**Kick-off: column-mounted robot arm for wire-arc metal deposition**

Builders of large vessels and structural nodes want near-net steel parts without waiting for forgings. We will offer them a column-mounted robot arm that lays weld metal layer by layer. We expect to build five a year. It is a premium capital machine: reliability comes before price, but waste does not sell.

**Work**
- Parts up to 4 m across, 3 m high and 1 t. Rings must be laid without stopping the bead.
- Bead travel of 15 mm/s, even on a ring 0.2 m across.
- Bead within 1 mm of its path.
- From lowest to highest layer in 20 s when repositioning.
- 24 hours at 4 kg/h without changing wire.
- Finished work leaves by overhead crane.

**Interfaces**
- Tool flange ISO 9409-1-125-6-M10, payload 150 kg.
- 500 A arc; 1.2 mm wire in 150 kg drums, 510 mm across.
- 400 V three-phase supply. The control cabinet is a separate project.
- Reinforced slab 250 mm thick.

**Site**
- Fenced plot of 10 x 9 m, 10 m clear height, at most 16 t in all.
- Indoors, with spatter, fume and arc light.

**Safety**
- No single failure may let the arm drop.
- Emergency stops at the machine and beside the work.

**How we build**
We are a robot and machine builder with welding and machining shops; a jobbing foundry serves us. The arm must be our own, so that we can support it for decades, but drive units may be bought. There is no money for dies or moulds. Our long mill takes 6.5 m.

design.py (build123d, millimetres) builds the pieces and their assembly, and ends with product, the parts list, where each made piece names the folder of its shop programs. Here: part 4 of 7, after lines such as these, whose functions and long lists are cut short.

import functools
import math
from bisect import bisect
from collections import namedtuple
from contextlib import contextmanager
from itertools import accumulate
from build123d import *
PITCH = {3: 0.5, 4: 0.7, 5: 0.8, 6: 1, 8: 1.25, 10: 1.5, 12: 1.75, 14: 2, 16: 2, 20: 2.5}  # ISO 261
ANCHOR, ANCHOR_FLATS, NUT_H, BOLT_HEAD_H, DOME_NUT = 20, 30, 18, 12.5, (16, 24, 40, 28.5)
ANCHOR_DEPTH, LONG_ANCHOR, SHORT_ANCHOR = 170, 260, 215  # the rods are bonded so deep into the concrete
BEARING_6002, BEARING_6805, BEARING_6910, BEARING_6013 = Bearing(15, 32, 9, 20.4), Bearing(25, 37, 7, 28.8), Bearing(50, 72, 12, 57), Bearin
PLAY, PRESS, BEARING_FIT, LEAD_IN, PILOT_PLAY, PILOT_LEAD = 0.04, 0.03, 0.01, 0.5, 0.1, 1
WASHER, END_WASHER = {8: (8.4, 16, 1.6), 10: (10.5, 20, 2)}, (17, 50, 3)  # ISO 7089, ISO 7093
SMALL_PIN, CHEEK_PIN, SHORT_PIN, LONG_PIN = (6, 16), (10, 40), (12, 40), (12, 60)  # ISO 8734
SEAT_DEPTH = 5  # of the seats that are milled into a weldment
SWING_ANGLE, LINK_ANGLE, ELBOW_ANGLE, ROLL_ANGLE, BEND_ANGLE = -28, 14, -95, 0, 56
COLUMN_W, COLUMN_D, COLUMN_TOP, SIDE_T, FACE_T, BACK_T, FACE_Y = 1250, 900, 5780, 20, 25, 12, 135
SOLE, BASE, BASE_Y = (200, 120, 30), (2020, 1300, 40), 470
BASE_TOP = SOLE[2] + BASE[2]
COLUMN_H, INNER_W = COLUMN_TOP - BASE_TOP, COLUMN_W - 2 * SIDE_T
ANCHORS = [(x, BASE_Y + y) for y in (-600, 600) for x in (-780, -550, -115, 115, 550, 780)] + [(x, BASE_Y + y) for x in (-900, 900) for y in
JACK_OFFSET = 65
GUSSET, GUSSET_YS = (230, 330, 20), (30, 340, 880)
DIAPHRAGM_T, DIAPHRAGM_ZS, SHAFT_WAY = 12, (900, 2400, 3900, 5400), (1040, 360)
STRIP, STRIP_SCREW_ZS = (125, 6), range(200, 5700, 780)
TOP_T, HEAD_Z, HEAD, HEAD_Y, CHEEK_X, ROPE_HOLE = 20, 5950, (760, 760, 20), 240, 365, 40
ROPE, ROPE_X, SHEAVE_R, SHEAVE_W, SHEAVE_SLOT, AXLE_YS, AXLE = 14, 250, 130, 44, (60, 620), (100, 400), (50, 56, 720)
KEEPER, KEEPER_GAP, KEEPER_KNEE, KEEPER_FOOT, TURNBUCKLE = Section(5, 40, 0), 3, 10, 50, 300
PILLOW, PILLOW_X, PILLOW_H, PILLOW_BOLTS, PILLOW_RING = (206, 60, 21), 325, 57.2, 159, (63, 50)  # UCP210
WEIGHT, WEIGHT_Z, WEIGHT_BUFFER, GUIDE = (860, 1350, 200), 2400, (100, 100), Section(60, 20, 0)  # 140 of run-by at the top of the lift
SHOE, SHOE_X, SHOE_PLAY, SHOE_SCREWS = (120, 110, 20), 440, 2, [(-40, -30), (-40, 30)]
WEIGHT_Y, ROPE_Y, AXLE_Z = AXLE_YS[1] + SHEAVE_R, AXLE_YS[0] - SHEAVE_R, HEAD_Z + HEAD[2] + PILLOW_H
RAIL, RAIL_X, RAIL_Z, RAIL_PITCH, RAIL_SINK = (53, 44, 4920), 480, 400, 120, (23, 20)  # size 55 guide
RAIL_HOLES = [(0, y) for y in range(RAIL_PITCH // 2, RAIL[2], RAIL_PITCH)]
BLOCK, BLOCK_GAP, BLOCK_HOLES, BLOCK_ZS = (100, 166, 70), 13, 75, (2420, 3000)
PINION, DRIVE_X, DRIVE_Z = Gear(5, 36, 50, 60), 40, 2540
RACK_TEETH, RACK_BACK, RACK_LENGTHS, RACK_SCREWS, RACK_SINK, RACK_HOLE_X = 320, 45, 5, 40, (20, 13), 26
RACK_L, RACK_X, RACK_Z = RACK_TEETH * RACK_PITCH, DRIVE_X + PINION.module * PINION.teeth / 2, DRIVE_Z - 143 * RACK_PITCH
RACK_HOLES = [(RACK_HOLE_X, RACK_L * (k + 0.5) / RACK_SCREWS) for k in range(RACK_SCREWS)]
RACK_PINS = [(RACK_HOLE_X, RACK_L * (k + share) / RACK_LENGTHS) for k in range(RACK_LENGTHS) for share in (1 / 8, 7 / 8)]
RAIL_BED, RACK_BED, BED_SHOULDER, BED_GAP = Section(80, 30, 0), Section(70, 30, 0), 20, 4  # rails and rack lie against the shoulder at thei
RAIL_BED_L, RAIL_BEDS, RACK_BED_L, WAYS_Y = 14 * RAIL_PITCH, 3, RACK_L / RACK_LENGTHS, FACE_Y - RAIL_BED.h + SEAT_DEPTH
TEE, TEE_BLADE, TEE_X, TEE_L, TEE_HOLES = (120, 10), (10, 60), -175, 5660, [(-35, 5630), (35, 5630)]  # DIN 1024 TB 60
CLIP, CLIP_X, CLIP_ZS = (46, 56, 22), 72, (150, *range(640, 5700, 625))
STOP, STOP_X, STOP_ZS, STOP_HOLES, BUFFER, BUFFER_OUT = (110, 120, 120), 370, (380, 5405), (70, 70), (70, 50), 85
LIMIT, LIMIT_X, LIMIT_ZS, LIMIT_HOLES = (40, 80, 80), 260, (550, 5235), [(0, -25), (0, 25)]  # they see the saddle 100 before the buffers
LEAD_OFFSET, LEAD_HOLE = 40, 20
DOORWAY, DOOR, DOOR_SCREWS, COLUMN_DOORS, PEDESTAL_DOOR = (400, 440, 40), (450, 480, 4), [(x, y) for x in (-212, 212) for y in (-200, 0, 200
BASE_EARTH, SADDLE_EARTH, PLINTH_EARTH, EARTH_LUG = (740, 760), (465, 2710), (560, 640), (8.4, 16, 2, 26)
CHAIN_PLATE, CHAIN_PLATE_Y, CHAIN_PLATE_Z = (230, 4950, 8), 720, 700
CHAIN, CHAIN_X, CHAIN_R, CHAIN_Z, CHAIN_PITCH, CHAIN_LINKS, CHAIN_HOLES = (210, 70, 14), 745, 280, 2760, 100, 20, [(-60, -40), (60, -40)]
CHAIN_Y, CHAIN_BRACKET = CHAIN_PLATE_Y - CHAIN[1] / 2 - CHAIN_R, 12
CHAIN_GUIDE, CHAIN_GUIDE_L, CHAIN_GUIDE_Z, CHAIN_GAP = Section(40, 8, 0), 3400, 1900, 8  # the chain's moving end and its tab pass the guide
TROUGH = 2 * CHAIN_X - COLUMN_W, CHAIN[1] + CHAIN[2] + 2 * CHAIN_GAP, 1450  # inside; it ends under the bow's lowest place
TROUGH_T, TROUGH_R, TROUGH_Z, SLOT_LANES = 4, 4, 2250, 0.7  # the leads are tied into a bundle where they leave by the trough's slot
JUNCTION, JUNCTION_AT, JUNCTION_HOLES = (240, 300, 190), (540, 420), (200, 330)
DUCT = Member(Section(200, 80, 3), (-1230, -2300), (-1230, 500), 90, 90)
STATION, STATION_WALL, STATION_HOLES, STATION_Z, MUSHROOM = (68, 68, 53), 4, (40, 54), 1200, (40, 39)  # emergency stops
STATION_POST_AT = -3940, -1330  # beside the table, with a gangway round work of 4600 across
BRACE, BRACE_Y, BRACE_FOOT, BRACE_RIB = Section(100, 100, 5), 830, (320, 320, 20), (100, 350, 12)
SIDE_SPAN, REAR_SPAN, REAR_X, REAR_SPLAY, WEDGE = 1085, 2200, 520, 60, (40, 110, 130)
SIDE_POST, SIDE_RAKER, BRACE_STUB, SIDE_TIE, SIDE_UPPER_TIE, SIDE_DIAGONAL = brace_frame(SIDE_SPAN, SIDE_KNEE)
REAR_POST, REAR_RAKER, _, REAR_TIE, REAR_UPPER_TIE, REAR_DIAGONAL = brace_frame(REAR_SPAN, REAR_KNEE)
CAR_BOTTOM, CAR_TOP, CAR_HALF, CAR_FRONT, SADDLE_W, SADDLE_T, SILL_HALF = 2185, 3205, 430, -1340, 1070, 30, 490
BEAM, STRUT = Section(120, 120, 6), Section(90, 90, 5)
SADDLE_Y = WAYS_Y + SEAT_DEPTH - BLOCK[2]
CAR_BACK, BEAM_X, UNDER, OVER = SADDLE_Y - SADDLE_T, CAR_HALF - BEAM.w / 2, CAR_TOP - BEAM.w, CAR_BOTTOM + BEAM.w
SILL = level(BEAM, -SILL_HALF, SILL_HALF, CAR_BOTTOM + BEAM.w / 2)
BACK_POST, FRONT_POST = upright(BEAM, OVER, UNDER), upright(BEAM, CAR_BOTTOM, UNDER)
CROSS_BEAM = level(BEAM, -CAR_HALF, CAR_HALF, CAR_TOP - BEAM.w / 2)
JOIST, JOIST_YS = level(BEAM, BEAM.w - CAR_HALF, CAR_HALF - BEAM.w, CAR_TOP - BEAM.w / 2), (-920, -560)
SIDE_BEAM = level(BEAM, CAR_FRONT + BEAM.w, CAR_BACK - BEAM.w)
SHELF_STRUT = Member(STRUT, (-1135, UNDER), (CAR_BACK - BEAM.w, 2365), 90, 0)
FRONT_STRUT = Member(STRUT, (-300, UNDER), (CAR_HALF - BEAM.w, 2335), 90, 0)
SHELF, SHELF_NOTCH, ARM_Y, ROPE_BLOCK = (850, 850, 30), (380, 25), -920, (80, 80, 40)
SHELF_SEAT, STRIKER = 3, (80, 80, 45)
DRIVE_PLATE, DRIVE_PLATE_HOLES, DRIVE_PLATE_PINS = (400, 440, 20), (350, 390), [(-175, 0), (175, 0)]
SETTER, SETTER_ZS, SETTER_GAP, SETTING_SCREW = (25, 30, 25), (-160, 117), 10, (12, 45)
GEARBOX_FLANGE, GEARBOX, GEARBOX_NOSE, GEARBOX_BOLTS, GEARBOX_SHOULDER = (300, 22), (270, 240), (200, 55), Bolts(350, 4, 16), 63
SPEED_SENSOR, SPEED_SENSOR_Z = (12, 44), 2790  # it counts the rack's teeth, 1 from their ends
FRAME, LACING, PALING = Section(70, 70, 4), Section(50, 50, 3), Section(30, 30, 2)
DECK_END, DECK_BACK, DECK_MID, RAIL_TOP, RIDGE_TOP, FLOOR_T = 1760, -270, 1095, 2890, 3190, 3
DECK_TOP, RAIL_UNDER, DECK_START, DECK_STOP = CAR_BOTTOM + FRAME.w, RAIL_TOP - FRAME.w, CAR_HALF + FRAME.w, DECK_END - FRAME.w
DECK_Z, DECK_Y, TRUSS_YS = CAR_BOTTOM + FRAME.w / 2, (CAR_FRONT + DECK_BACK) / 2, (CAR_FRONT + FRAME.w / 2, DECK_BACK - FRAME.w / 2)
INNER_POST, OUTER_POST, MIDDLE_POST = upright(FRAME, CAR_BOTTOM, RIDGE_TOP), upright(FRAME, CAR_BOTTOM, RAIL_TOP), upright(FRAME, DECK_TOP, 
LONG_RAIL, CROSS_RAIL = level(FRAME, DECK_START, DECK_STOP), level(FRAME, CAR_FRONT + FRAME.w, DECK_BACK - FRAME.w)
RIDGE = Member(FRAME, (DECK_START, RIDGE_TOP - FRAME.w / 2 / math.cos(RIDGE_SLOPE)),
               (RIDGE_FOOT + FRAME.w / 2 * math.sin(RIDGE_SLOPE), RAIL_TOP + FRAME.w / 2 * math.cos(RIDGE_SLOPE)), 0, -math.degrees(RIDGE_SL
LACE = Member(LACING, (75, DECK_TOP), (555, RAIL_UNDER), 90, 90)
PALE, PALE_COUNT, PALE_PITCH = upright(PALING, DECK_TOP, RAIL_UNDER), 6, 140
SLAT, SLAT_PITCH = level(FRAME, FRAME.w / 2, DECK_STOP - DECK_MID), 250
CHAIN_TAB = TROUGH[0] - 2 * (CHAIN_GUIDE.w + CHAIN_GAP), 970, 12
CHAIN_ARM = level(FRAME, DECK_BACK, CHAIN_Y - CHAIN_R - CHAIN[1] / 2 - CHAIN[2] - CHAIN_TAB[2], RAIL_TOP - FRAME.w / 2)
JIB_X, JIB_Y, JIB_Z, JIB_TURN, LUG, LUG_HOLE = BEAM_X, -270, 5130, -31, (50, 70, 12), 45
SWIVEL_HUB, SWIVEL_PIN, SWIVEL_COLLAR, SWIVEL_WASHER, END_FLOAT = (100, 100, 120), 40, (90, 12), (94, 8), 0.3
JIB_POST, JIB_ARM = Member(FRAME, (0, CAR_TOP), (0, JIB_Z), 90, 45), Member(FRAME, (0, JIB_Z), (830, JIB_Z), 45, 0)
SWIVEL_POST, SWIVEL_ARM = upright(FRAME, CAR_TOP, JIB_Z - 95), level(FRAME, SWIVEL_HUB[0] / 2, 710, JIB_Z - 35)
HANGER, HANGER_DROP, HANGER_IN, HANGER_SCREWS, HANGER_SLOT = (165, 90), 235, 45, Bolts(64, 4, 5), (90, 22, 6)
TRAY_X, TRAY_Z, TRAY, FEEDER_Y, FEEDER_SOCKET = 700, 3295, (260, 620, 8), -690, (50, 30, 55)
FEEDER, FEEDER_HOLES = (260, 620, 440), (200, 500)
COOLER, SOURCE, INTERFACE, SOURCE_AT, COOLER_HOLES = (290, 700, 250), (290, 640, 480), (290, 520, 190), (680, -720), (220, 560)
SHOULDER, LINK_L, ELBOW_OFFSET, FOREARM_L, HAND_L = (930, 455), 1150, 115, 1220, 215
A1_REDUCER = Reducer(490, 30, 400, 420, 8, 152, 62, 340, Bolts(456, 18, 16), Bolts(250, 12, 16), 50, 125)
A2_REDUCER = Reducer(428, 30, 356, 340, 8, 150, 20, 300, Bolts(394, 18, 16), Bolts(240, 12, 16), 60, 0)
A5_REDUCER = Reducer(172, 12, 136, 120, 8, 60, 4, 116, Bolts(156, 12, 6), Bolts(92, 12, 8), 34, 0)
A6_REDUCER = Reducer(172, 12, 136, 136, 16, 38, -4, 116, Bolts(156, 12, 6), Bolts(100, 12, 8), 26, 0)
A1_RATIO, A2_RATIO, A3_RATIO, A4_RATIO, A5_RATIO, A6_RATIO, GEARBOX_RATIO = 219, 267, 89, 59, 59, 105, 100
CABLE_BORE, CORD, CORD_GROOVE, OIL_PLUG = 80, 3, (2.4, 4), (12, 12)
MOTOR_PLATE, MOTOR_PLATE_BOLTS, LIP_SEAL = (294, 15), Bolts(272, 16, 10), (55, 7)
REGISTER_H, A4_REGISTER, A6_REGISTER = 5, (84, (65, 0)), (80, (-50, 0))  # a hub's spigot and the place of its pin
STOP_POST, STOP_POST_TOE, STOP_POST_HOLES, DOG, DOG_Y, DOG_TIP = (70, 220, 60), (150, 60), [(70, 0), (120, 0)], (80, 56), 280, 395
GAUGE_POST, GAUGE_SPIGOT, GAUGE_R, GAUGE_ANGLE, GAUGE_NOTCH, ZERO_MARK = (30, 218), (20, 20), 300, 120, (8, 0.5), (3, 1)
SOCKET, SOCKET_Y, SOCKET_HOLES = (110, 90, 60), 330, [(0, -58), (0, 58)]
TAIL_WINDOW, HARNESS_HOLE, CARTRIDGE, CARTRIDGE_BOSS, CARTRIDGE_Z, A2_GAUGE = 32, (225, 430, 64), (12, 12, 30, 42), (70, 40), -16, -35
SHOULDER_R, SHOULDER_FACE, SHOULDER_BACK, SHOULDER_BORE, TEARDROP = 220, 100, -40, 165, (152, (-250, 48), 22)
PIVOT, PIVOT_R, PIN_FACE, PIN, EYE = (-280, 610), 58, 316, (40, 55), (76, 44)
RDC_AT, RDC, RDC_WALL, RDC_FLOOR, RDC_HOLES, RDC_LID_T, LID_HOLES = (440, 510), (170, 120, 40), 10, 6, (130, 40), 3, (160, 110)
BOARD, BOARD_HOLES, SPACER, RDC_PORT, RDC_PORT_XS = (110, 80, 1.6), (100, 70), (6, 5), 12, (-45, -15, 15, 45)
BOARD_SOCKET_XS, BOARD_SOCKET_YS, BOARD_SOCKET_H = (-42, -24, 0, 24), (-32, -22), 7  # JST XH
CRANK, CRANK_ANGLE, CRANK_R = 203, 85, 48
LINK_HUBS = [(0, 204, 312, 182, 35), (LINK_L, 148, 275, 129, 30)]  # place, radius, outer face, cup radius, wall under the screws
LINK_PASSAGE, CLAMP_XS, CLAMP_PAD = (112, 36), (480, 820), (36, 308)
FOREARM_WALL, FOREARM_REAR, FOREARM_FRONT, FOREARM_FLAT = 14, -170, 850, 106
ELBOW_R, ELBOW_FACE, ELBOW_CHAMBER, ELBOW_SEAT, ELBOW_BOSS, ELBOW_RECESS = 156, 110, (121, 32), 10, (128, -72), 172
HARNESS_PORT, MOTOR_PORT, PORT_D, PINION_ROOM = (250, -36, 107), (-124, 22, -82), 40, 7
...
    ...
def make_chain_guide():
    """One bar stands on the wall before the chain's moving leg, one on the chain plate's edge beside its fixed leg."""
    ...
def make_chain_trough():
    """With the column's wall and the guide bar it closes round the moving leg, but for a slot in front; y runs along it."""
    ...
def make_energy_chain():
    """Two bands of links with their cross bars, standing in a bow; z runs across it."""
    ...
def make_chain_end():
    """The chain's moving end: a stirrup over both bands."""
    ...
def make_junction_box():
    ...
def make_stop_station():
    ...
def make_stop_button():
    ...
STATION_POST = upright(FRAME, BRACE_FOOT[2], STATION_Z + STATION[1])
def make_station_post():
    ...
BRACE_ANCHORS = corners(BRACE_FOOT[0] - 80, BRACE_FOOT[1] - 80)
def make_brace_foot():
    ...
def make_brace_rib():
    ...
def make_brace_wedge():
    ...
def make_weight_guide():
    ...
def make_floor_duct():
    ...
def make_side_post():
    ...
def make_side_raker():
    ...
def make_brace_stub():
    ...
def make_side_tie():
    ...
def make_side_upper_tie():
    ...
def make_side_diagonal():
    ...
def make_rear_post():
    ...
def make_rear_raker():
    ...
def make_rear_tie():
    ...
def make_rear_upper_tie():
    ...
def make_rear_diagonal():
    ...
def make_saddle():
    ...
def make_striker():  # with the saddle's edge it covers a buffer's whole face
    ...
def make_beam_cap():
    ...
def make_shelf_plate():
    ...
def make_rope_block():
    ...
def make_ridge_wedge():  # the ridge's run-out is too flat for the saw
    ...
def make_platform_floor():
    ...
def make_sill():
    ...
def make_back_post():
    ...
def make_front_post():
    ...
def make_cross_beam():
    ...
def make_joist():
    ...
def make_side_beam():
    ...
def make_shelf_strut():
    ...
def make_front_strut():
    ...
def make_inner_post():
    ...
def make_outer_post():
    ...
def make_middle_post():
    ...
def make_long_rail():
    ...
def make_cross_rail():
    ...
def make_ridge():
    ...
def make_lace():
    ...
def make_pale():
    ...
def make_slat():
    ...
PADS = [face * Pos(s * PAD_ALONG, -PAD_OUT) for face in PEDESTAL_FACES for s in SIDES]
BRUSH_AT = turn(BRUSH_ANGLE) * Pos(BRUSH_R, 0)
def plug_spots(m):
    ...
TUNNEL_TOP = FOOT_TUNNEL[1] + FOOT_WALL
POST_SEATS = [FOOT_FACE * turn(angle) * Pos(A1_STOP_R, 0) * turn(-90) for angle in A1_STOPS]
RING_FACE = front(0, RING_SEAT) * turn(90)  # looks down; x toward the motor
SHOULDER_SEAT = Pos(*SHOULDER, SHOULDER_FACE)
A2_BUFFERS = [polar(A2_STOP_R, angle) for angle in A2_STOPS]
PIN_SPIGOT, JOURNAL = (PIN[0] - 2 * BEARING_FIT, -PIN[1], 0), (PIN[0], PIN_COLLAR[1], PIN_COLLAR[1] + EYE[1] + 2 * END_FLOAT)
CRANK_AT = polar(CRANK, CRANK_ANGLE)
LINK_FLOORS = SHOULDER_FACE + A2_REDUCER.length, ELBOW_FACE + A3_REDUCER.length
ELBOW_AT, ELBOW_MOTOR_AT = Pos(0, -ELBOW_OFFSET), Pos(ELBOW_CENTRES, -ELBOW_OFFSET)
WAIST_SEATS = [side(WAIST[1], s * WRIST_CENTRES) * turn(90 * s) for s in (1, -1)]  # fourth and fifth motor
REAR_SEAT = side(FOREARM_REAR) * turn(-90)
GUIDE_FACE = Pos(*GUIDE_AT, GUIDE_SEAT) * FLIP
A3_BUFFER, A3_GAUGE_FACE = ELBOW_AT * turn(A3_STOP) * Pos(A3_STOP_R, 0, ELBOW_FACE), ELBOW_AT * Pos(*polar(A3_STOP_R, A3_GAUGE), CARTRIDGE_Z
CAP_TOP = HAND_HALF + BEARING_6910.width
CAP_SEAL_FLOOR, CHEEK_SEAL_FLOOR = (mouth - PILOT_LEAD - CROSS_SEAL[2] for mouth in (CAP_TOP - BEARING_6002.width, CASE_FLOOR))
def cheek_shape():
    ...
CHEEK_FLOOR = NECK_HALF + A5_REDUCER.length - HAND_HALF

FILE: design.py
def cheek_screws():
    pocket("counterbores", up(CASE_T - CHEEK_SINK[1]), disc(CHEEK_SINK[0]), CHEEK_SINK[1], CHEEK_SCREWS)
    clear(up(CASE_T - CHEEK_SINK[1]), CHEEK_SCREWS, 10, CASE_T - CHEEK_SINK[1])


def belt_room(floor, depth, way):
    """way: 1 on a floor that looks up, -1 on one that looks down."""
    pocket("room of the belt", floor, panel(*CASE_ROOM), depth, [(LAY_X / 2, 0)])
    pocket("room of the belt", floor, disc(IDLER[0] + 4 * IDLER_THROW), depth, [(IDLER_AT[0] + IDLER_THROW, way * IDLER_AT[1])])


@piece
def make_drive_cheek():
    bolts = A5_REDUCER.hub_bolts
    with BuildPart() as p:
        extrude(cheek_shape(), CASE_T)
        pocket("cup over the reducer", up(CHEEK_FLOOR - 3) * FLIP, disc(2 * CHEEK_CUP), CHEEK_FLOOR - 3)
        pilot("seat of the reducer hub", up(CHEEK_FLOOR - 3) * FLIP, A5_REDUCER.hub, 3)
        drill(up(CASE_T), CHEEK_PINS, CHEEK_PIN[0], CASE_T + 1, reamed=True)
        clear(up(CASE_T), ring(bolts), bolts.d, CASE_T)
        cheek_screws()
        tap_through(up(CASE_T), COVER_SCREWS, 5, CASE_T - CHEEK_FLOOR + 3)
    return p.part


@piece
def make_gear_cheek():
    b = BEARING_6910
    with BuildPart() as p:
        extrude(cheek_shape(), CASE_T)
        belt_room(up(CASE_FLOOR), CASE_T - CASE_FLOOR, 1)
        pilot("bearing seat", FLIP, b.outside, b.width, play=-BEARING_FIT)
        pocket("way of the cross shaft", up(CASE_FLOOR + 1) * FLIP, disc(b.outside - 8), CASE_FLOOR + 1 - b.width)
        pilot("seat of the seal", Pos(LAY_X, 0, CASE_FLOOR), CROSS_SEAL[1], CASE_FLOOR - CHEEK_SEAL_FLOOR, play=0)
        drill(up(CHEEK_SEAL_FLOOR), [(LAY_X, 0)], CROSS_SEAL_SHOULDER, CHEEK_SEAL_FLOOR + 1)
        cheek_screws()
        tap_through(Pos(*IDLER_AT, CASE_FLOOR), [(IDLER_THROW, 0)], 6, CASE_FLOOR)
        drill(turn(180) * side(CHEEK_RS[0], 0, 5), [(0, 0)], *ZERO_MARK)
        drill(up(CASE_FLOOR), CHEEK_PINS, CHEEK_PIN[0], CASE_FLOOR + 1, reamed=True)
        tap(up(CASE_T), COVER_SCREWS, 5, 12)
    return p.part


@piece
def make_cheek_cover():
    with BuildPart() as p:
        extrude(cheek_shape(), COVER_T)
        fillet(p.edges().group_by(Axis.Z)[-1], CHEEK_EDGE)
        pocket("room of the screw heads", up(COVER_ROOM[1]) * FLIP, disc(COVER_ROOM[0]), COVER_ROOM[1])
        belt_room(up(COVER_ROOM[1]) * FLIP, COVER_ROOM[1], -1)
        pocket("counterbores", up(COVER_T - 10), disc(11), 10, COVER_SCREWS)
        clear(up(COVER_T - 10), COVER_SCREWS, 5, COVER_T - 10)
    return p.part


FLANGE_T = HAND_L - HAND_FACE - A6_REDUCER.length


@piece
def make_tool_flange():
    bolts = A6_REDUCER.hub_bolts
    with BuildPart() as p:
        turned([(FLANGE_D, 0, FLANGE_T)], [(FLANGE_PILOT[0], 0, FLANGE_T)])
        pocket("counterbores", up(FLANGE_T - 9), disc(14), 9, ring(bolts))
        clear(up(FLANGE_T - 9), ring(bolts), bolts.d, FLANGE_T - 9)
        tap_through(up(FLANGE_T), ring(FLANGE_BOLTS), FLANGE_BOLTS.d, FLANGE_T)
        drill(up(FLANGE_T), [(FLANGE_BOLTS.circle / 2, 0)], FLANGE_PIN, FLANGE_T + 1, reamed=True)
        pin_holes(FLIP, A6_REGISTER[1:], SMALL_PIN)
        drill(side(FLANGE_D / 2, 0, FLANGE_T / 2), [(0, 0)], *ZERO_MARK)
    return p.part


# Torch and its mount: z runs out of the flange

@piece
def make_tool_changer():
    d, h = CHANGER
    with BuildPart() as p:
        turned([(FLANGE_PILOT[0] - PLAY, -FLANGE_PILOT[1], 0), (d, 0, h / 2 - 2), (d - 10, h / 2 - 2, h / 2 + 2), (d, h / 2 + 2, h)])
        add([turn(a) * Pos(d / 2, 0) * prism(panel(*MODULE), 6, h - 6) for a in (-90, 90)])  # signal and media modules
        cut(*(turn(a) * Pos((d + MODULE[0]) / 2, y) * prism(panel(8, 8), 0, h) for a in (-90, 90) for y in MODULE_RIBS))
        pocket("counterbores", up(CHANGER_WEB), disc(18), h, ring(FLANGE_BOLTS))
        clear(up(CHANGER_WEB), ring(FLANGE_BOLTS), FLANGE_BOLTS.d, CHANGER_WEB)
        tap(up(h) * turn(30), ring(TOOL_BOLTS), TOOL_BOLTS.d, 20)
        drill(FLIP, [(FLANGE_BOLTS.circle / 2, 0)], FLANGE_PIN, FLANGE_PIN + 1, reamed=True)
    return p.part


@piece
def make_tool_plate():
    d, t = TOOL_PLATE
    with BuildPart() as p:
        turned([(d, 0, t)], [(30, 0, t)])
        clear(up(t) * turn(30), ring(TOOL_BOLTS), TOOL_BOLTS.d, t)
        tap_through(up(t), ring(SENSOR_BOLTS), SENSOR_BOLTS.d, t)
    return p.part


@piece
def make_crash_sensor():
    (d, h), (flange, t) = SENSOR, SENSOR_FLANGE
    with BuildPart() as p:
        add(revolved([(0, -4), (15, -4), (15, 0), (flange / 2, 0), (flange / 2, t), (d / 2, t), (d / 2, h - 18), (d / 2 - 12, h - 8), (d / 2 - 12, h), (0, h)]))
        clear(up(t), ring(SENSOR_BOLTS), SENSOR_BOLTS.d, t)
        tap(up(h), SENSOR_HOLES, 6, 15)
        pin_holes(up(h), SENSOR_PINS, SMALL_PIN)
    return p.part


TORCH_SEAT = Pos(*TORCH_AT) * turn(TORCH_ANGLE)
TORCH_HOLES = [(0, -62), (0, -84)]


@piece
def make_torch_bracket():
    with BuildPart() as p:
        extrude(outline(BRACKET), BRACKET_W)
        clear(side(BRACKET_FOOT, 0, BRACKET_W / 2), SENSOR_HOLES, 6, BRACKET_FOOT)
        pin_holes(side(0, 0, BRACKET_W / 2) * FLIP, SENSOR_PINS, SMALL_PIN)
        tap(TORCH_SEAT * FLIP, [(x, -y) for x, y in TORCH_HOLES], 6, 15)
        pin_holes(TORCH_SEAT * FLIP, [(x, -y) for x, y in TORCH_PINS], SMALL_PIN)
    return p.part


TORCH_BEND = 90 + LINK_ANGLE + ELBOW_ANGLE + BEND_ANGLE + TORCH_ANGLE


@piece
def make_torch():
    """Body with its holder, swan neck and gas nozzle; x runs along the body."""
    (d, length), (neck, straight, r) = TORCH_BODY, TORCH_NECK
    with BuildPart() as p:
        with BuildLine() as path:
            lead = Line((0, 0), (length / 2 + straight, 0))
            bend = JernArc(lead @ 1, (1, 0), r, -TORCH_BEND)
        sweep(side() * disc(neck), path.wire())
        add(side() * revolved([(0, -length / 2), (d / 2, -length / 2, 4), (d / 2, length / 2 - 20), (d / 2 - 8, length / 2), (0, length / 2)]))
        add(Plane(bend @ 1, z_dir=bend % 1) * revolved([(0, 0), (TORCH_NOZZLE[0] / 2, 0), (TORCH_NOZZLE[0] / 2, TORCH_NOZZLE[1] - 20), (9, TORCH_NOZZLE[1]), (0, TORCH_NOZZLE[1])]))
        add(prism(outline([(-36, 0), (-36, -50), (-14, -96), (14, -96), (36, -50), (36, 0)]), -BRACKET_W / 2 - 12, -BRACKET_W / 2))
        add(Pos(0, -32) * prism(panel(*HOLDER_BLOCK), -BRACKET_W / 2, BRACKET_W / 2))
        cut(*(Pos(x, -28, -BRACKET_W / 2 - 12) * prism(panel(5, 36), 0, 3) for x in HOLDER_RIBS))
        clear(up(-BRACKET_W / 2), TORCH_HOLES, 6, 12)
        pin_holes(up(-BRACKET_W / 2), TORCH_PINS, SMALL_PIN)
    return p.part


# Where the links stand

WALL, WAYS = front(y=FACE_Y), front(y=WAYS_Y)
SIDE_FRAMES = [Pos(s * COLUMN_W / 2, BRACE_Y) * turn(90 - 90 * s) * front() for s in SIDES]
REAR_FRAMES = [Pos(s * REAR_X, COLUMN_D) * turn(90 - s * (90 - REAR_SPLAY)) * front(WEDGE[0]) for s in SIDES]
BRACE_FEET = [at * Pos(span, 0) for frames, span in ((SIDE_FRAMES, SIDE_SPAN), (REAR_FRAMES, REAR_SPAN)) for at in frames]
STATION_FOOT = Pos(*STATION_POST_AT) * turn(-135)
FLOOR_PLATES = [f * front() * FLIP for f in BRACE_FEET] + [STATION_FOOT]
STATIONS = [turn(-90) * front(-JUNCTION_AT[0], -COLUMN_W / 2, STATION_Z), STATION_FOOT * front(0, -FRAME.h / 2, STATION_Z)]
RAILS = on(WAYS, [(s * RAIL_X, RAIL_Z) for s in SIDES])
RACK, BRAKE_RAIL = WAYS * Pos(RACK_X, RACK_Z), WALL * Pos(TEE_X, BASE_TOP)
CLIPS = [WALL * Pos(TEE_X, z) * turn(a) * Pos(CLIP_X, 0) for z in CLIP_ZS for a in (0, 180)]
STOPS = [WALL * Pos(s * STOP_X, z) * turn(a) for z, a in zip(STOP_ZS, (0, 180)) for s in SIDES]
LIMITS = on(WALL, [(LIMIT_X, z) for z in LIMIT_ZS])
BLOCKS = on(WAYS, [(s * RAIL_X, z) for s in SIDES for z in BLOCK_ZS])
PILLOWS = [Pos(s * PILLOW_X, y, HEAD_Z + HEAD[2]) for s in SIDES for y in AXLE_YS]
KEEPERS = [side(s * ROPE_X, sum(AXLE_YS) / 2, HEAD_Z + HEAD[2]) for s in SIDES]
SHOES = [Pos(0, WEIGHT_Y, z) * flip * turn(a) * Pos(SHOE_X, 0) for z, flip in ((WEIGHT_Z + WEIGHT[1], up(0)), (WEIGHT_Z, FLIP)) for a in (0, 180)]
JUNCTION_FACE = side(COLUMN_W / 2, *JUNCTION_AT)
LEAD_WAYS = [limit * Pos(LEAD_OFFSET, 0) * FLIP for limit in LIMITS] + [JUNCTION_FACE * FLIP, side(-COLUMN_W / 2, *JUNCTION_AT)]
TRUSSES = [front(y=y) for y in TRUSS_YS]
JIB, SWIVEL = Pos(JIB_X, JIB_Y) * turn(-90) * front(), Pos(-JIB_X, JIB_Y) * turn(JIB_TURN - 90) * front()
LUGS = [at * Pos(arm.end[0] - HANGER_IN, arm.end[1] - FRAME.w / 2, -LUG[2]) for at, arm in ((JIB, JIB_ARM), (SWIVEL, SWIVEL_ARM))]
FRAME_ENDS = [JIB * side(*JIB_ARM.end), SWIVEL * side(*SWIVEL_ARM.end), STATION_FOOT * up(STATION_POST.end[1]),
              *(Pos(x, y, z) for x, z in ((CAR_HALF + FRAME.w / 2, RIDGE_TOP), (DECK_END - FRAME.w / 2, RAIL_TOP)) for y in TRUSS_YS)]
BEAM_ENDS = [Pos(0, y) * turn(a) * side(beam.end[0], 0, beam.end[1]) for beam, y in ((SILL, CAR_BACK - BEAM.w / 2), (CROSS_BEAM, CAR_BACK - BEAM.w / 2), (CROSS_BEAM, CAR_FRONT + BEAM.w / 2)) for a in (0, 180)]
FLOOR_TOP, TRAY_TOP, TAB_Y = DECK_TOP + FLOOR_T, TRAY_Z + SWIVEL_HUB[2] / 2 + SWIVEL_COLLAR[1] + TRAY[2], CHAIN_ARM.end[0] + CHAIN_TAB[2]
CHAIN_GUIDES = [front((COLUMN_W + CHAIN_GUIDE.w) / 2, TAB_Y - CHAIN_GAP - CHAIN_GUIDE.h / 2, CHAIN_GUIDE_Z),
                side(COLUMN_W / 2 + CHAIN_PLATE[0] + CHAIN_GUIDE.h / 2, CHAIN_PLATE_Y + CHAIN_PLATE[2] - CHAIN_GUIDE.w / 2, CHAIN_PLATE_Z + CHAIN_PLATE[1] - CHAIN_GUIDE_L)]
SWIVELS = [Pos(-JIB_X, JIB_Y, SWIVEL_POST.end[1]) * turn(JIB_TURN), Pos(TRAY_X, FEEDER_Y, TRAY_TOP - TRAY[2]) * FLIP]  # jib, feeder
FEEDER_NOSE = front(TRAY_X, FEEDER_Y - FEEDER[1] / 2, TRAY_TOP + FEEDER_SOCKET[2])
SOURCE_ZS = list(accumulate((FLOOR_TOP, COOLER[2], SOURCE[2])))

ARM = Pos(0, ARM_Y, CAR_TOP + SHELF[2] - SHELF_SEAT)
SWING = ARM * turn(SWING_ANGLE - 90) * front()
LINK = SWING * Pos(*SHOULDER) * turn(LINK_ANGLE)
FOREARM = LINK * Pos(LINK_L, 0) * turn(ELBOW_ANGLE) * Pos(0, ELBOW_OFFSET)
NECK = FOREARM * Pos(FOREARM_L, 0) * Rot(ROLL_ANGLE, 0, 0)
HAND = NECK * turn(BEND_ANGLE)
TOOL = HAND * side(HAND_L)
TORCH_MOUNT = HAND * Pos(HAND_L + CHANGER[1] + TOOL_PLATE[1] + SENSOR[1], 0)
A1, A2, A3 = SWING * RING_FACE, SWING * SHOULDER_SEAT, FOREARM * ELBOW_AT * up(ELBOW_FACE)
A4, A5, A6 = FOREARM * side(FOREARM_FRONT), NECK * up(-NECK_HALF) * FLIP, HAND * side(HAND_FACE)
LINK_SEATS = [LINK * Pos(x, 0, floor + wall) for (x, _, _, _, wall), floor in zip(LINK_HUBS, LINK_FLOORS)]
A2_BACK = A2 * up(-A2_REDUCER.sunk) * FLIP
CONVERTER = SWING * Pos(*RDC_AT, SHOULDER_FACE)
CLAMPS = [LINK * Pos(x, 0, CLAMP_PAD[1]) for x in CLAMP_XS]
CRANK_PIN = Vector(SHOULDER) + polar(CRANK, LINK_ANGLE + CRANK_ANGLE)
BALANCER_L, BALANCER_ANGLE = (CRANK_PIN - PIVOT).length, math.degrees(math.atan2(CRANK_PIN.Y - PIVOT[1], CRANK_PIN.X - PIVOT[0]))
BALANCER_PINS = [SWING * Pos(*PIVOT, PIN_FACE), LINK * Pos(*CRANK_AT, PIN_FACE)]
BALANCER = BALANCER_PINS[0] * up((JOURNAL[1] + JOURNAL[2]) / 2) * turn(BALANCER_ANGLE)
LEFT_CHEEK, RIGHT_CHEEK, LAY = HAND * up(-HAND_HALF) * FLIP, HAND * up(HAND_HALF), HAND * Pos(LAY_X, 0)
TURNTABLE = Pos(*TABLE_AT)
TABLE_PADS = [TURNTABLE * pad for pad in PADS]
DOORS = [front(x, COLUMN_D, z) * FLIP for x, z in COLUMN_DOORS] + [TURNTABLE * front(PEDESTAL_DOOR[0], PEDESTAL / 2 + ANNEX, PEDESTAL_DOOR[1]) * FLIP]
EARTHS = [Pos(*BASE_EARTH, BASE_TOP) * turn(-90), front(SADDLE_EARTH[0], CAR_BACK, SADDLE_EARTH[1]) * turn(-90), TURNTABLE * Pos(*PLINTH_EARTH, PLINTH_TOP) * turn(90)]
LIFT_DRIVE, TABLE_DRIVE = front(DRIVE_X, CAR_BACK - DRIVE_PLATE[2], DRIVE_Z) * FLIP, TURNTABLE * Pos(0, TABLE_CENTRES, PEDESTAL_TOP)
GEARBOXES = [LIFT_DRIVE, TABLE_DRIVE]
SETTERS = [front(DRIVE_X - DRIVE_PLATE[0] / 2, CAR_BACK, DRIVE_Z + z) for z in SETTER_ZS]
BRUSH_SEAT, HOME_SEAT = TURNTABLE * BRUSH_AT * up(PEDESTAL_TOP), TURNTABLE * Pos(*HOME_AT, PEDESTAL_TOP) * FLIP
SPEED_SEAT = front(RACK_X, CAR_BACK, SPEED_SENSOR_Z)
LARGE_MOTORS = [at * up(-GEARBOX[1]) for at in GEARBOXES] + [A2 * up(-A2_REDUCER.sunk - MOTOR_PLATE[1])]  # lift, table, A2
MEDIUM_MOTORS = [A1 * Pos(A1_REDUCER.offset, 0, -A1_REDUCER.sunk) * turn(90), FOREARM * ELBOW_MOTOR_AT * up(ELBOW_SEAT) * turn(90)]  # A1, A3
WRIST_MOTORS = [FOREARM * seat for seat in (*WAIST_SEATS, REAR_SEAT)]  # A4, A5, A6
SMALL_BEARINGS = [NECK * up(CAP_SPIGOT), NECK * up(CAP_TOP - BEARING_6002.width), LAY * up(LAY_SEAT), LAY * up(HAND_HALF - BEARING_6002.width)]
TUBE_BEARINGS, ROLL_BEARING = [FOREARM * side(A5_TUBE[2]), NECK * side(NECK_SEAT - BEARING_6805.width)], FOREARM * side(A4_GEAR_X + A4_HUB[1])
AXIS_BUFFERS = [*(ARM * seat * up(STOP_POST[1]) for seat in POST_SEATS), *on(A2, A2_BUFFERS), FOREARM * A3_BUFFER]
CHEEK_SEATS, TENSIONER = [s for cheek in (RIGHT_CHEEK, LEFT_CHEEK) for s in on(cheek * up(CASE_T - CHEEK_SINK[1]), CHEEK_SCREWS)], RIGHT_CHEEK * Pos(*IDLER_AT, CASE_FLOOR)
LOCATING_PINS = [*on(NECK * side(NECK_BASE), A4_REGISTER[1:]), *on(TOOL * up(-FLANGE_T), A6_REGISTER[1:]), *on(TORCH_MOUNT * side(), SENSOR_PINS), *on(TORCH_MOUNT * TORCH_SEAT * up(-BRACKET_W / 2), TORCH_PINS)]


def half_tooth(gear):
    return turn(180 / gear.teeth)


TABLE_TOP = TURNTABLE * half_tooth(SLEW)


def case_screws(at, g):
    return on(at * up(g.flange), ring(g.case_bolts))


def motor_screws(motors, m):
    return [s for at in motors for s in on(at * FLIP * up(m.flange), ring(m.bolts))]


# Materials, finishes and bought units

STEEL, SHAFT_STEEL, PIN_STEEL, IRON, ALUMINIUM, CAST_ALUMINIUM = "mild steel S235", "steel C45", "alloy steel 42CrMo4", "ductile iron", "aluminium 6061-T6", "aluminium A356"
ORANGE, AMBER, RED, CREAM, BROWN, BLACK, MOTOR_BLACK = "#f04c14 paint", "#f8861e paint", "#c82020 paint", "#f2e2aa paint", "#4e3a24 paint", "#26281f paint", "#121212 paint"
CASE_STEEL, NITRILE = "case-hardening steel 16MnCr5", "rubber NBR"
ZINC, OILED, DARK_STEEL, EARTH_LEAD = "zinc steel", "steel", "blackened steel", "#4c7a28 plastic"
LARGE_SERVO = "AC servo motor 600 V 7.5 kW, 27 Nm rated, 80 Nm peak, 5000 rpm, with 24 V brake and resolver"
MEDIUM_SERVO = "AC servo motor 600 V 5 kW, 23 Nm rated, 60 Nm peak, 4500 rpm, with 24 V brake and resolver"
WRIST_SERVO = "AC servo motor 600 V 2.2 kW, 7 Nm rated, 20 Nm peak, 4500 rpm, spigot 50, shaft 19 x 70, with 24 V brake and resolver"
GEARBOX_UNIT = f"planetary gearbox {GEARBOX_RATIO}:1, 2400 Nm"
A1_UNIT = f"hollow cycloidal reducer {A1_RATIO}:1, 4900 Nm, with main bearings and seals"
A2_UNIT = f"cycloidal reducer {A2_RATIO}:1, 7000 Nm, with main bearings and seals"
A3_UNIT = f"cycloidal reducer {A3_RATIO}:1, 4400 Nm, with main bearings and seals"
A4_UNIT = f"hollow cycloidal reducer {A4_RATIO}:1, 890 Nm, with main bearings and seals"
A5_UNIT = f"cycloidal reducer {A5_RATIO}:1, 700 Nm, with main bearings and seals"
A6_UNIT = f"cycloidal reducer {A6_RATIO}:1, 500 Nm, with main bearings and seals"
BALANCER_UNIT = "hydropneumatic balancer cylinder 52/30, 170 bar, with two accumulators, gauge and bellows"
CHAIN_UNIT = "energy chain 210 x 70, bend radius 280, with end brackets"
FEEDER_UNIT = "wire feeder with gas valve, 55 V 4 A"
SLEWING_RING = "ball slewing ring with outer teeth, module 5, 160 teeth"
STOP_UNIT = "mushroom stop button in a yellow wall box, latching, two NC contacts"
WELDING_SET = "arc welding source 400 V, 500 A, with cooler and robot interface"


# Words for the product's description

def point(at, x=0, y=0, z=0):
    return [round(v, 4) for v in (at * Pos(x, y, z)).position]


def way(at, x=0, y=0, z=0):
    return [round(v, 7) for v in (at * Pos(x, y, z)).position - at.position]


def tapped(part):
    return [{"male": False, "d": h.thread, "pitch": PITCH[h.thread], "from": point(h.face), "to": point(h.face, z=-h.thread_depth)} for h in features(part, Drilled) if h.thread]


def stud_thread(d, length):
    return {"male": True, "d": d, "pitch": PITCH[d], "from": [0, 0, 0], "to": [0, 0, -length]}


def bonded_anchor(length):
    return {"bought": f"resin-bonded anchor M{ANCHOR} x {length}, class 8.8, set {ANCHOR_DEPTH} deep", "finish": DARK_STEEL, "material": "steel", "threads": [stud_thread(ANCHOR, ANCHOR_DEPTH - length)]}


def o_ring(bore):
    return f"O-ring {bore} x {CORD}, NBR"


def spigot_ring(g):
    return o_ring(g.spigot - 2 * CORD)


def hard_pin(d, length):
    return {"bought": f"hardened dowel pin {d} m6 x {length}, steel, ISO 8734", "finish": "steel", "material": "hardened steel"}


def made(make, material, finish):
    return {"folder": make.__name__.removeprefix("make_"), "material": material, "finish": finish, "threads": tapped(make())}


def bought(part, name, **facts):
    return {"bought": name, **({"threads": tapped(part)} if tapped(part) else {}), **facts}


def every(name, last, first=1):
    return [f"{name}-{k}" for k in range(first, last + 1)]


def listed(copies):
    return [copies] if isinstance(copies, str) else copies


def joined(how, firsts, seconds):
    return [[a, b, how] for a in listed(firsts) for b in listed(seconds)]


def paired(how, firsts, seconds):
    return [[a, b, how] for a, b in zip(firsts, seconds)]


def put(copies, source=None, travel=200):
    return {"put": listed(copies), **({"from": source, "travel": travel} if source else {})}


def fed(copies, *path):
    return {"put": listed(copies), "path": list(path)}


def group(name, *steps):
    return {"group": name, "steps": list(steps)}


def servo(size, k):
    return [f"{size} {part}-{k}" for part in ("motor", "rotor", "brake", "resolver")]


def reducer(axis, at):
    """The steps that set a reducer on the bench and roll its O-ring onto the spigot."""
    return put([f"{axis} {part}-1" for part in ("case", "hub", "input")]), put(f"{axis} O-ring-1", way(at, z=-1))


def bearing(name, k):
    return [f"{name}-{k}", f"{name} ring-{k}"]


def hinge(name, carrier, moves, at, span=None):
    return {"name": name, "type": "hinge", "on": carrier, "moves": moves, "at": point(at), "axis": way(at, z=1), **({"range": span} if span else {})}


def couple(follows, drive, ratio, between, **facts):
    return {"follows": follows, "drive": drive, "ratio": ratio, "between": between, **facts}


def drive(joint, size, k, rated, peak, speed, **facts):
    return {"joint": joint, "by": servo(size, k)[:2], "rated": rated, "peak": peak, "speed": speed, "brake": True, **facts}


def lifted(height):
    """The lift at a height, with the sheaves as far round as the ropes take them."""
    return {"lift": height, **dict.fromkeys(("front sheaves", "rear sheaves"), -math.degrees(height / SHEAVE_R))}


def along(carrier, at, *spots):
    return [(carrier, Vector(point(at, *spot))) for spot in spots]


def cable(d, spots, finish="black rubber"):
    runs = [(b[1] - a[1]) for a, b in zip(spots, spots[1:])]
    runs = [r / r.length ** 2 for r in runs]
    ways = [runs[0], *(a + b for a, b in zip(runs, runs[1:])), runs[-1]]
    return {"d": d, "finish": finish, "through": [[carrier, list(at), list(w.normalized())] for (carrier, at), w in zip(spots, ways)]}


def plug(carrier, at, m, k, out=45):
    """The end of a lead in a motor's power (0) or resolver (1) socket."""
    return along(carrier, at * Pos(*plug_spots(m)[k], -m.length), (0, 0, -out), (0, 0, 0))


ABOVE, BELOW, BEFORE, BEHIND, LEFT, RIGHT = [0, 0, 1], [0, 0, -1], [0, -1, 0], [0, 1, 0], [-1, 0, 0], [1, 0, 0]
ARM_RIGHT, ARM_LEFT, TO_WRIST, TO_ELBOW, TO_TOOL = way(SWING, z=1), way(SWING, z=-1), way(FOREARM, 1), way(FOREARM, -1), way(HAND, 1)
WRIST_RIGHT, WRIST_LEFT, WORLD = way(NECK, z=1), way(NECK, z=-1), up(0)

BRACES = [(frame, k) for frame in ("Side", "Rear") for k in (1, 2)]
FLOOR_ANCHORS = every("Anchor stud", 16) + every("Brace anchor", 20) + every("Pad stud", 16)

# Ways that several cables share
HOSE_HOOK, SWING_FORK, DATA_FORK, FOREARM_FORK = (JIB_X, -1140, 4400), (150, 440, -50), (270, 370, 285), (*HARNESS_PORT[:2], 55)
BRAKE_FORK = (370, -160, 2790)
SOCKET_FACE = ARM * front(0, SOCKET_Y + SOCKET[1] / 2, TUNNEL_TOP + 38) * FLIP
FEEDER_BACK = Pos(TRAY_X, FEEDER_Y + FEEDER[1] / 2, TRAY_TOP) * turn(180) * front()
SOURCE_BACK = Pos(SOURCE_AT[0], SOURCE_AT[1] + SOURCE[1] / 2, SOURCE_ZS[1]) * turn(180) * front()
COOLER_BACK = Pos(SOURCE_AT[0], SOURCE_AT[1] + COOLER[1] / 2, SOURCE_ZS[0]) * turn(180) * front()
PEDESTAL_PORT = TURNTABLE * side(PEDESTAL / 2, *CABLE_PORT[1:])


def torch_hose():
    return cable(TORCH_HOSE, along("feeder", FEEDER_NOSE, (0, 0, 0), (0, 0, 50), (-20, 130, 190)) + along("carriage", WORLD, (580, -1220, 3950), HOSE_HOOK)
                 + along("swing", SWING, (210, 1086, -230), (603, 813, -240), (941, 630, -215)) + along("link arm", SWING, (1289, 473, -150), (1633, 419, -145))
                 + along("forearm", FOREARM * GUIDE_FACE, (0, 170, 42), *GUIDE_PATH) + along("forearm", FOREARM, (737, 175, -140), (868, 79, -150), (1014, -4, -190))
                 + along("neck", NECK, (-61, -68, -190)) + along("hand", HAND, (70, -120, -180), (166, -78, -175), (261, 7, -170), (313, 127, -100), (375, 205, -20))
                 + along("flange", TORCH_MOUNT * TORCH_SEAT, (-TORCH_BODY[1] / 2 - 25, 0, 0), (-TORCH_BODY[1] / 2, 0, 0)))


def hose_ties():
    return [Location(Plane(at, z_dir=run)) * up(-HOSE_TIE[2] / 2) for _, at, run in (torch_hose()["through"][k] for k in TIED_SPOTS)]


def rope(x):
    over = [(x, y + polar(SHEAVE_R, a)[0], AXLE_Z + polar(SHEAVE_R, a)[1]) for y, angles in zip(AXLE_YS, (range(180, 89, -10), range(90, -1, -10))) for a in angles]
    return (along("carriage", WORLD, (x, ROPE_Y, CAR_TOP + ROPE_BLOCK[2] + TURNBUCKLE + 70)) + along("column", WORLD, (x, ROPE_Y, HEAD_Z), *over, (x, WEIGHT_Y, HEAD_Z))
            + along("counterweight", WORLD, (x, WEIGHT_Y, WEIGHT_Z + WEIGHT[1] + 70)))


def chained(lane):
    bow = [(*shifted([polar(CHAIN_R, a)], 0, CHAIN_LINKS * CHAIN_PITCH)[0], lane) for a in range(0, 181, 45)]
    at, leg = side(CHAIN_X, CHAIN_Y, CHAIN_Z), [-CHAIN_PITCH, 0, (CHAIN_LINKS - 1) * CHAIN_PITCH]
    return along("column", at, *[(CHAIN_R, z, lane) for z in leg], *bow, (-CHAIN_R, leg[2], lane)) + along("carriage", at, (-CHAIN_R, 0, lane), (-CHAIN_R, leg[0], lane), (-CHAIN_R - 120, -230, SLOT_LANES * lane))


def feed(lane):
    return along("column", JUNCTION_FACE, (lane, JUNCTION[1] / 2, 110), (lane, JUNCTION[1], 110)) + along("column", WORLD, *[(CHAIN_X + lane, CHAIN_Y + CHAIN_R, z) for z in (1400, 1500)]) + chained(lane)


def ducted(lane):
    gap = 20 * lane
    return (along("column", JUNCTION_FACE, (JUNCTION[0] / 2, gap, 110), (JUNCTION[0], gap, 110))
            + along("column", WORLD, (735, 1100 + gap, 260), (450, 1400 + gap, 12), (-900, 1400 + gap, 12), (DUCT.end[0] - gap, 900, 14))
            + along("column", Pos(-gap, 0, 20), DUCT.end, (DUCT.end[0], 0), *[(DUCT.start[0], DUCT.start[1] + y) for y in (300, 200)], (*DUCT.start, 20)) + along("column", PEDESTAL_PORT, (gap + 200, -170, 180), (gap, -20, 80), (gap, 0, -40)))


def converted(port):
    return (along("swing", CONVERTER, (BOARD_SOCKET_XS[port] + 5, BOARD_SOCKET_YS[0], RDC_FLOOR + SPACER[1] + BOARD[2] + BOARD_SOCKET_H))
            + along("swing", CONVERTER * Pos(RDC_PORT_XS[port], -RDC[1] / 2, RDC[2] - 14), (0, RDC_WALL, 0), (0, -2, 0), (0, -25, 0))
            + along("swing", SWING * Pos(*HARNESS_HOLE[:2]), (90, -40 + 8 * port, 150), (*polar(24, 25 * port - 40), 105), (*polar(24, 25 * port - 40), 50)))


def earthed(carrier, lug_at):
    return along(carrier, lug_at, (EARTH_LUG[3] + 70, 0, 40), (EARTH_LUG[3], 0, EARTH_LUG[2] + 2))


def out_of_forearm(x, y):
    return along("forearm", FOREARM, FOREARM_FORK, (205, 25, 48), (120, 55, 5), (-10, 48, -10), (MOTOR_PORT[0] + 25, 34, -34), *[(MOTOR_PORT[0] - x, MOTOR_PORT[1] + y, z) for z in (-62, -100)])


if __name__ == "__main__":
    assembly = Compound(children=[
        *[at * make_sole_pad() for at in on(Pos(JACK_OFFSET / 2, 0), ANCHORS)],  # Sole pad
        *[at * make_anchor(LONG_ANCHOR) for at in on(up(0), ANCHORS)],  # Anchor stud
        up(SOLE[2]) * make_column_base(),  # Column base-1
        *[at * make_dome_nut() for at in on(up(BASE_TOP), ANCHORS)],  # Anchor nut
        *[at * make_hex_bolt(70) for at in on(Pos(JACK_OFFSET, 0, SOLE[2] + 70), ANCHORS)],  # Levelling bolt
        front(y=FACE_Y + FACE_T) * make_face_plate(),  # Face plate-1
        *[rail * Pos(RAIL[0] / 2, k * RAIL_BED_L) * turn(90) * bed_corner(RAIL_BED).inverse() * make_rail_bed() for rail in RAILS for k in range(RAIL_BEDS)],  # Rail bed
        *[RACK * Pos(RACK_BACK, k * RACK_BED_L) * turn(90) * bed_corner(RACK_BED).inverse() * make_rack_bed() for k in range(RACK_LENGTHS)],  # Rack bed
        *[at * make_side_wall() for at in [side(-COLUMN_W / 2), side(INNER_W / 2)]],  # Side wall
        front(y=COLUMN_D) * make_back_wall(),  # Back wall-1
        *[up(z) * make_diaphragm() for z in DIAPHRAGM_ZS],  # Diaphragm
        *[front(s * (SHAFT_WAY[0] - GUIDE.w) / 2, WEIGHT_Y, BASE_TOP) * turn(90) * make_weight_guide() for s in SIDES],  # Weight guide
        *[Pos(s * COLUMN_W / 2, y, BASE_TOP) * turn(90 - 90 * s) * front(y=GUSSET[2] / 2) * make_column_gusset() for s in SIDES for y in GUSSET_YS],  # Column gusset
        up(COLUMN_TOP) * make_column_top(),  # Column top-1
        *[at * make_cap_screw(10, 40) for at in on(up(COLUMN_TOP + TOP_T), TOP_SCREWS)],  # Top screw
        *[side(s * CHEEK_X - HEAD[2] / 2, 0, COLUMN_TOP + TOP_T) * make_head_cheek() for s in SIDES],  # Head cheek
        up(HEAD_Z) * make_head_plate(),  # Head plate-1
        front(y=CHAIN_PLATE_Y + CHAIN_PLATE[2]) * make_chain_plate(),  # Chain plate-1
        *[at * turn(90) * make_chain_guide() for at in CHAIN_GUIDES],  # Chain guide
        front(COLUMN_W / 2, TAB_Y - CHAIN_GAP + TROUGH[1], TROUGH_Z) * make_chain_trough(),  # Chain trough-1
        *[Pos(0, -STRIP[1] / 2) * turn(a) * front((COLUMN_W - STRIP[0]) / 2, STRIP[1] / 2) * make_edge_strip() for a in (0, 180)],  # Edge strip
        *[front(s * (COLUMN_W - SIDE_T) / 2, -STRIP[1], z) * make_cap_screw(8, 20) for s in SIDES for z in STRIP_SCREW_ZS],  # Strip screw
        *[f * lay(SIDE_POST) * make_side_post() for f in SIDE_FRAMES],  # Side post
        *[f * lay(SIDE_RAKER) * make_side_raker() for f in SIDE_FRAMES],  # Side raker
        *[f * lay(SIDE_TIE) * make_side_tie() for f in SIDE_FRAMES],  # Side tie
        *[f * lay(SIDE_UPPER_TIE) * make_side_upper_tie() for f in SIDE_FRAMES],  # Side upper tie
        *[f * lay(SIDE_DIAGONAL) * make_side_diagonal() for f in SIDE_FRAMES],  # Side diagonal
        *[f * lay(REAR_POST) * make_rear_post() for f in REAR_FRAMES],  # Rear post
        *[f * lay(REAR_RAKER) * make_rear_raker() for f in REAR_FRAMES],  # Rear raker
        *[f * lay(REAR_TIE) * make_rear_tie() for f in REAR_FRAMES],  # Rear tie
        *[f * lay(REAR_UPPER_TIE) * make_rear_upper_tie() for f in REAR_FRAMES],  # Rear upper tie
        *[f * lay(REAR_DIAGONAL) * make_rear_diagonal() for f in REAR_FRAMES],  # Rear diagonal
        *[f * lay(BRACE_STUB) * make_brace_stub() for f in SIDE_FRAMES + REAR_FRAMES],  # Brace stub
        *[(f * front(y=m.start[1] - WEDGE[2] / 2) * FLIP if s > 0 else f * front(y=m.start[1] + WEDGE[2] / 2)) * make_brace_wedge() for f, s in zip(REAR_FRAMES, SIDES) for m in (REAR_DIAGONAL, REAR_TIE, REAR_UPPER_TIE, BRACE_STUB)],  # Brace wedge
        *[at * make_brace_foot() for at in FLOOR_PLATES],  # Brace foot
        *[f * Rot(0, a, 0) * Pos(BRACE.w / 2, BRACE_FOOT[2], -BRACE_RIB[2] / 2) * make_brace_rib() for f in BRACE_FEET for a in (-90, 0, 90)],  # Brace rib
        *[s * make_anchor(SHORT_ANCHOR) for f in FLOOR_PLATES for s in on(f, BRACE_ANCHORS)],  # Brace anchor
        *[s * make_nut() for f in FLOOR_PLATES for s in on(f * up(BRACE_FOOT[2]), BRACE_ANCHORS)],  # Brace nut
        STATION_FOOT * front() * lay(STATION_POST) * make_station_post(),  # Station post-1
        *[at * make_stop_station() for at in STATIONS],  # Stop station
        *[box * up(STATION[2]) * make_stop_button() for box in STATIONS],  # Stop button
        *[s * make_cap_screw(4, 12) for box in STATIONS for s in on(box * up(STATION_WALL), corners(*STATION_HOLES))],  # Station screw
        *[at * make_guide_rail() for at in RAILS],  # Guide rail
        *[s * make_cap_screw(14, 45) for rail in RAILS for s in on(rail * up(RAIL[1] - RAIL_SINK[1]), RAIL_HOLES)],  # Rail screw
        RACK * make_rack(),  # Rack-1
        *[at * make_cap_screw(12, 55) for at in on(RACK * up(PINION.width - RACK_SINK[1]), RACK_HOLES)],  # Rack screw
        *[at * make_dowel(*LONG_PIN) for at in on(RACK * up(-LONG_PIN[1] / 3), RACK_PINS)],  # Rack pin
        BRAKE_RAIL * make_brake_rail(),  # Brake rail-1
        *[at * make_cap_screw(12, 30) for at in on(BRAKE_RAIL * up(TEE[1]), TEE_HOLES)],  # Brake rail screw
        *[at * make_rail_clip() for at in CLIPS],  # Rail clip
        *[clip * up(CLIP[2]) * make_cap_screw(12, 40) for clip in CLIPS],  # Clip screw
        *[at * make_buffer_block() for at in STOPS],  # Buffer block
        *[s * make_cap_screw(12, 140) for stop in STOPS for s in on(stop * up(STOP[2]), corners(*STOP_HOLES))],  # Buffer screw
        *[stop * front(0, STOP[1] / 2, BUFFER_OUT) * FLIP * make_buffer(*BUFFER) for stop in STOPS],  # Buffer
        *[Pos(s * ROPE_X, WEIGHT_Y, BASE_TOP) * make_buffer(*WEIGHT_BUFFER) for s in SIDES],  # Weight buffer
        *[at * make_limit_switch() for at in LIMITS],  # Limit switch
        *[s * make_cap_screw(6, 90) for limit in LIMITS for s in on(limit * up(LIMIT[2]), LIMIT_HOLES)],  # Switch screw
        *[at * make_pillow_block() for at in PILLOWS],  # Pillow block
        *[s * make_cap_screw(16, 40) for pillow in PILLOWS for s in on(pillow * up(PILLOW[2]), PILLOW_HOLES)],  # Pillow screw
        *[pillow * side(z=PILLOW_H) * make_pillow_ring() for pillow in PILLOWS],  # Pillow ring
        *[side(0, y, AXLE_Z) * make_sheave_axle() for y in AXLE_YS],  # Sheave axle
        *[side(s * ROPE_X, y, AXLE_Z) * make_sheave() for s in SIDES for y in AXLE_YS],  # Sheave
        *[at * make_rope_keeper() for at in KEEPERS],  # Rope keeper
        *[s * make_cap_screw(10, 20) for keeper in KEEPERS for s in on(keeper * front(0, KEEPER.w) * FLIP, KEEPER_HOLES)],  # Keeper screw
        front(0, WEIGHT_Y + WEIGHT[2] / 2, WEIGHT_Z) * make_counterweight(),  # Counterweight-1
        *[at * make_guide_shoe() for at in SHOES],  # Guide shoe
        *[s * make_sleeve(*WASHER[10]) for shoe in SHOES for s in on(shoe * up(SHOE[2]), SHOE_SCREWS)],  # Shoe washer
        *[s * make_cap_screw(10, 35) for shoe in SHOES for s in on(shoe * up(SHOE[2] + WASHER[10][2]), SHOE_SCREWS)],  # Shoe screw
        *[Pos(s * ROPE_X, WEIGHT_Y, WEIGHT_Z + WEIGHT[1]) * make_eye_bolt() for s in SIDES],  # Eye bolt
        *[Pos(s * ROPE_X, ROPE_Y, CAR_TOP + ROPE_BLOCK[2]) * make_turnbuckle() for s in SIDES],  # Turnbuckle
        *[at * make_sleeve(*LEAD_GROMMET) for at in LEAD_WAYS],  # Lead grommet
        *[at * make_service_cover() for at in DOORS[:2]],  # Column cover
        DOORS[2] * make_service_cover(),  # Pedestal cover-1
        *[s * make_cap_screw(8, 16) for door in DOORS for s in on(door * up(DOOR[2]), DOOR_SCREWS)],  # Service screw
        *[at * make_earth_lug() for at in EARTHS],  # Earth lug
        *[earth * up(EARTH_LUG[2]) * make_cap_screw(8, 12) for earth in EARTHS],  # Earth screw
        JUNCTION_FACE * make_junction_box(),  # Junction box-1
        *[at * make_cap_screw(8, 20) for at in on(JUNCTION_FACE * up(4), corners(*JUNCTION_HOLES))],  # Junction screw
        side(CHAIN_X, CHAIN_Y, CHAIN_Z) * make_energy_chain(),  # Energy chain-1
        *[at * make_cap_screw(8, 20) for at in on(front(CHAIN_X, CHAIN_PLATE_Y - CHAIN_BRACKET, CHAIN_Z), CHAIN_HOLES)],  # Chain screw
        front(CHAIN_X, TAB_Y, CHAIN_Z) * make_chain_end(),  # Chain end-1
        *[at * make_cap_screw(8, 20) for at in on(front(CHAIN_X, TAB_Y - CHAIN_TAB[2], CHAIN_Z), CHAIN_HOLES)],  # Chain screw
        up(DUCT.section.h / 2) * lay(DUCT) * make_floor_duct(),  # Floor duct-1
        *[at * make_guide_block() for at in BLOCKS],  # Guide block
        front(y=SADDLE_Y) * make_saddle(),  # Saddle-1
        *[front(s * STOP_X, SADDLE_Y + STRIKER[2], z) * make_striker() for z in (CAR_BOTTOM + STRIKER[1] / 2, CAR_TOP - STRIKER[1] / 2) for s in SIDES],  # Striker
        *[s * make_cap_screw(12, 40) for block in BLOCKS for s in on(block * up(BLOCK[2] + SADDLE_T - SEAT_DEPTH), corners(BLOCK_HOLES, BLOCK_HOLES))],  # Block screw
        front(y=CAR_BACK - BEAM.w / 2) * lay(SILL) * make_sill(),  # Sill-1
        *[front(s * BEAM_X, CAR_BACK - BEAM.w / 2) * lay(BACK_POST) * make_back_post() for s in SIDES],  # Back post
        *[front(y=y) * lay(CROSS_BEAM) * make_cross_beam() for y in (CAR_BACK - BEAM.w / 2, CAR_FRONT + BEAM.w / 2)],  # Cross beam
        *[end * FLIP * make_beam_cap() for end in BEAM_ENDS],  # Beam cap
        *[side(x, 0, z + BEAM.w / 2) * lay(SIDE_BEAM) * make_side_beam() for x, z in ((-BEAM_X, UNDER), (BEAM_X, UNDER), (BEAM_X, CAR_BOTTOM))],  # Side beam
        *[front(y=y) * lay(JOIST) * make_joist() for y in JOIST_YS],  # Joist
        front(BEAM_X, CAR_FRONT + BEAM.w / 2) * lay(FRONT_POST) * make_front_post(),  # Front post-1
        *[side(s * BEAM_X) * lay(SHELF_STRUT) * make_shelf_strut() for s in SIDES],  # Shelf strut
        front(y=CAR_FRONT + BEAM.w / 2) * lay(FRONT_STRUT) * make_front_strut(),  # Front strut-1
        Pos(0, ARM_Y, CAR_TOP) * make_shelf_plate(),  # Shelf plate-1
        *[Pos(s * ROPE_X, ROPE_Y, CAR_TOP) * make_rope_block() for s in SIDES],  # Rope block
        *[t * Pos(CAR_HALF + FRAME.w / 2, 0) * lay(INNER_POST) * make_inner_post() for t in TRUSSES],  # Inner post
        *[t * Pos(DECK_END - FRAME.w / 2, 0) * lay(OUTER_POST) * make_outer_post() for t in TRUSSES],  # Outer post
        *[t * Pos(DECK_MID, 0) * lay(MIDDLE_POST) * make_middle_post() for t in TRUSSES],  # Middle post
        *[t * Pos(0, z) * lay(LONG_RAIL) * make_long_rail() for z in (DECK_Z, RAIL_TOP - FRAME.w / 2) for t in TRUSSES],  # Long rail
        *[t * lay(RIDGE) * make_ridge() for t in TRUSSES],  # Ridge
        *[t * Pos(*RIDGE.end, -FRAME.h / 2) * turn(RIDGE.end_cut) * Pos(0, FRAME.w / 2) * make_ridge_wedge() for t in TRUSSES],  # Ridge wedge
        *[t * Pos(DECK_MID, 0) * Rot(0, a, 0) * lay(LACE) * make_lace() for a in (0, 180) for t in TRUSSES],  # Lace
        *[side(x, 0, z) * lay(CROSS_RAIL) * make_cross_rail() for x, z in ((CAR_HALF + FRAME.w / 2, DECK_Z), (DECK_MID, DECK_Z), (DECK_END - FRAME.w / 2, DECK_Z), (DECK_END - FRAME.w / 2, RAIL_TOP - FRAME.w / 2))],  # Cross rail
        *[Pos(DECK_MID, DECK_Y + k * SLAT_PITCH, DECK_Z) * turn(a) * lay(SLAT) * make_slat() for a in (180, 0) for k in (-1, 0, 1)],  # Slat
        *[side(DECK_END - FRAME.w / 2, DECK_Y + (k - (PALE_COUNT - 1) / 2) * PALE_PITCH) * lay(PALE) * make_pale() for k in range(PALE_COUNT)],  # Pale
        up(DECK_TOP) * make_platform_floor(),  # Platform floor-1
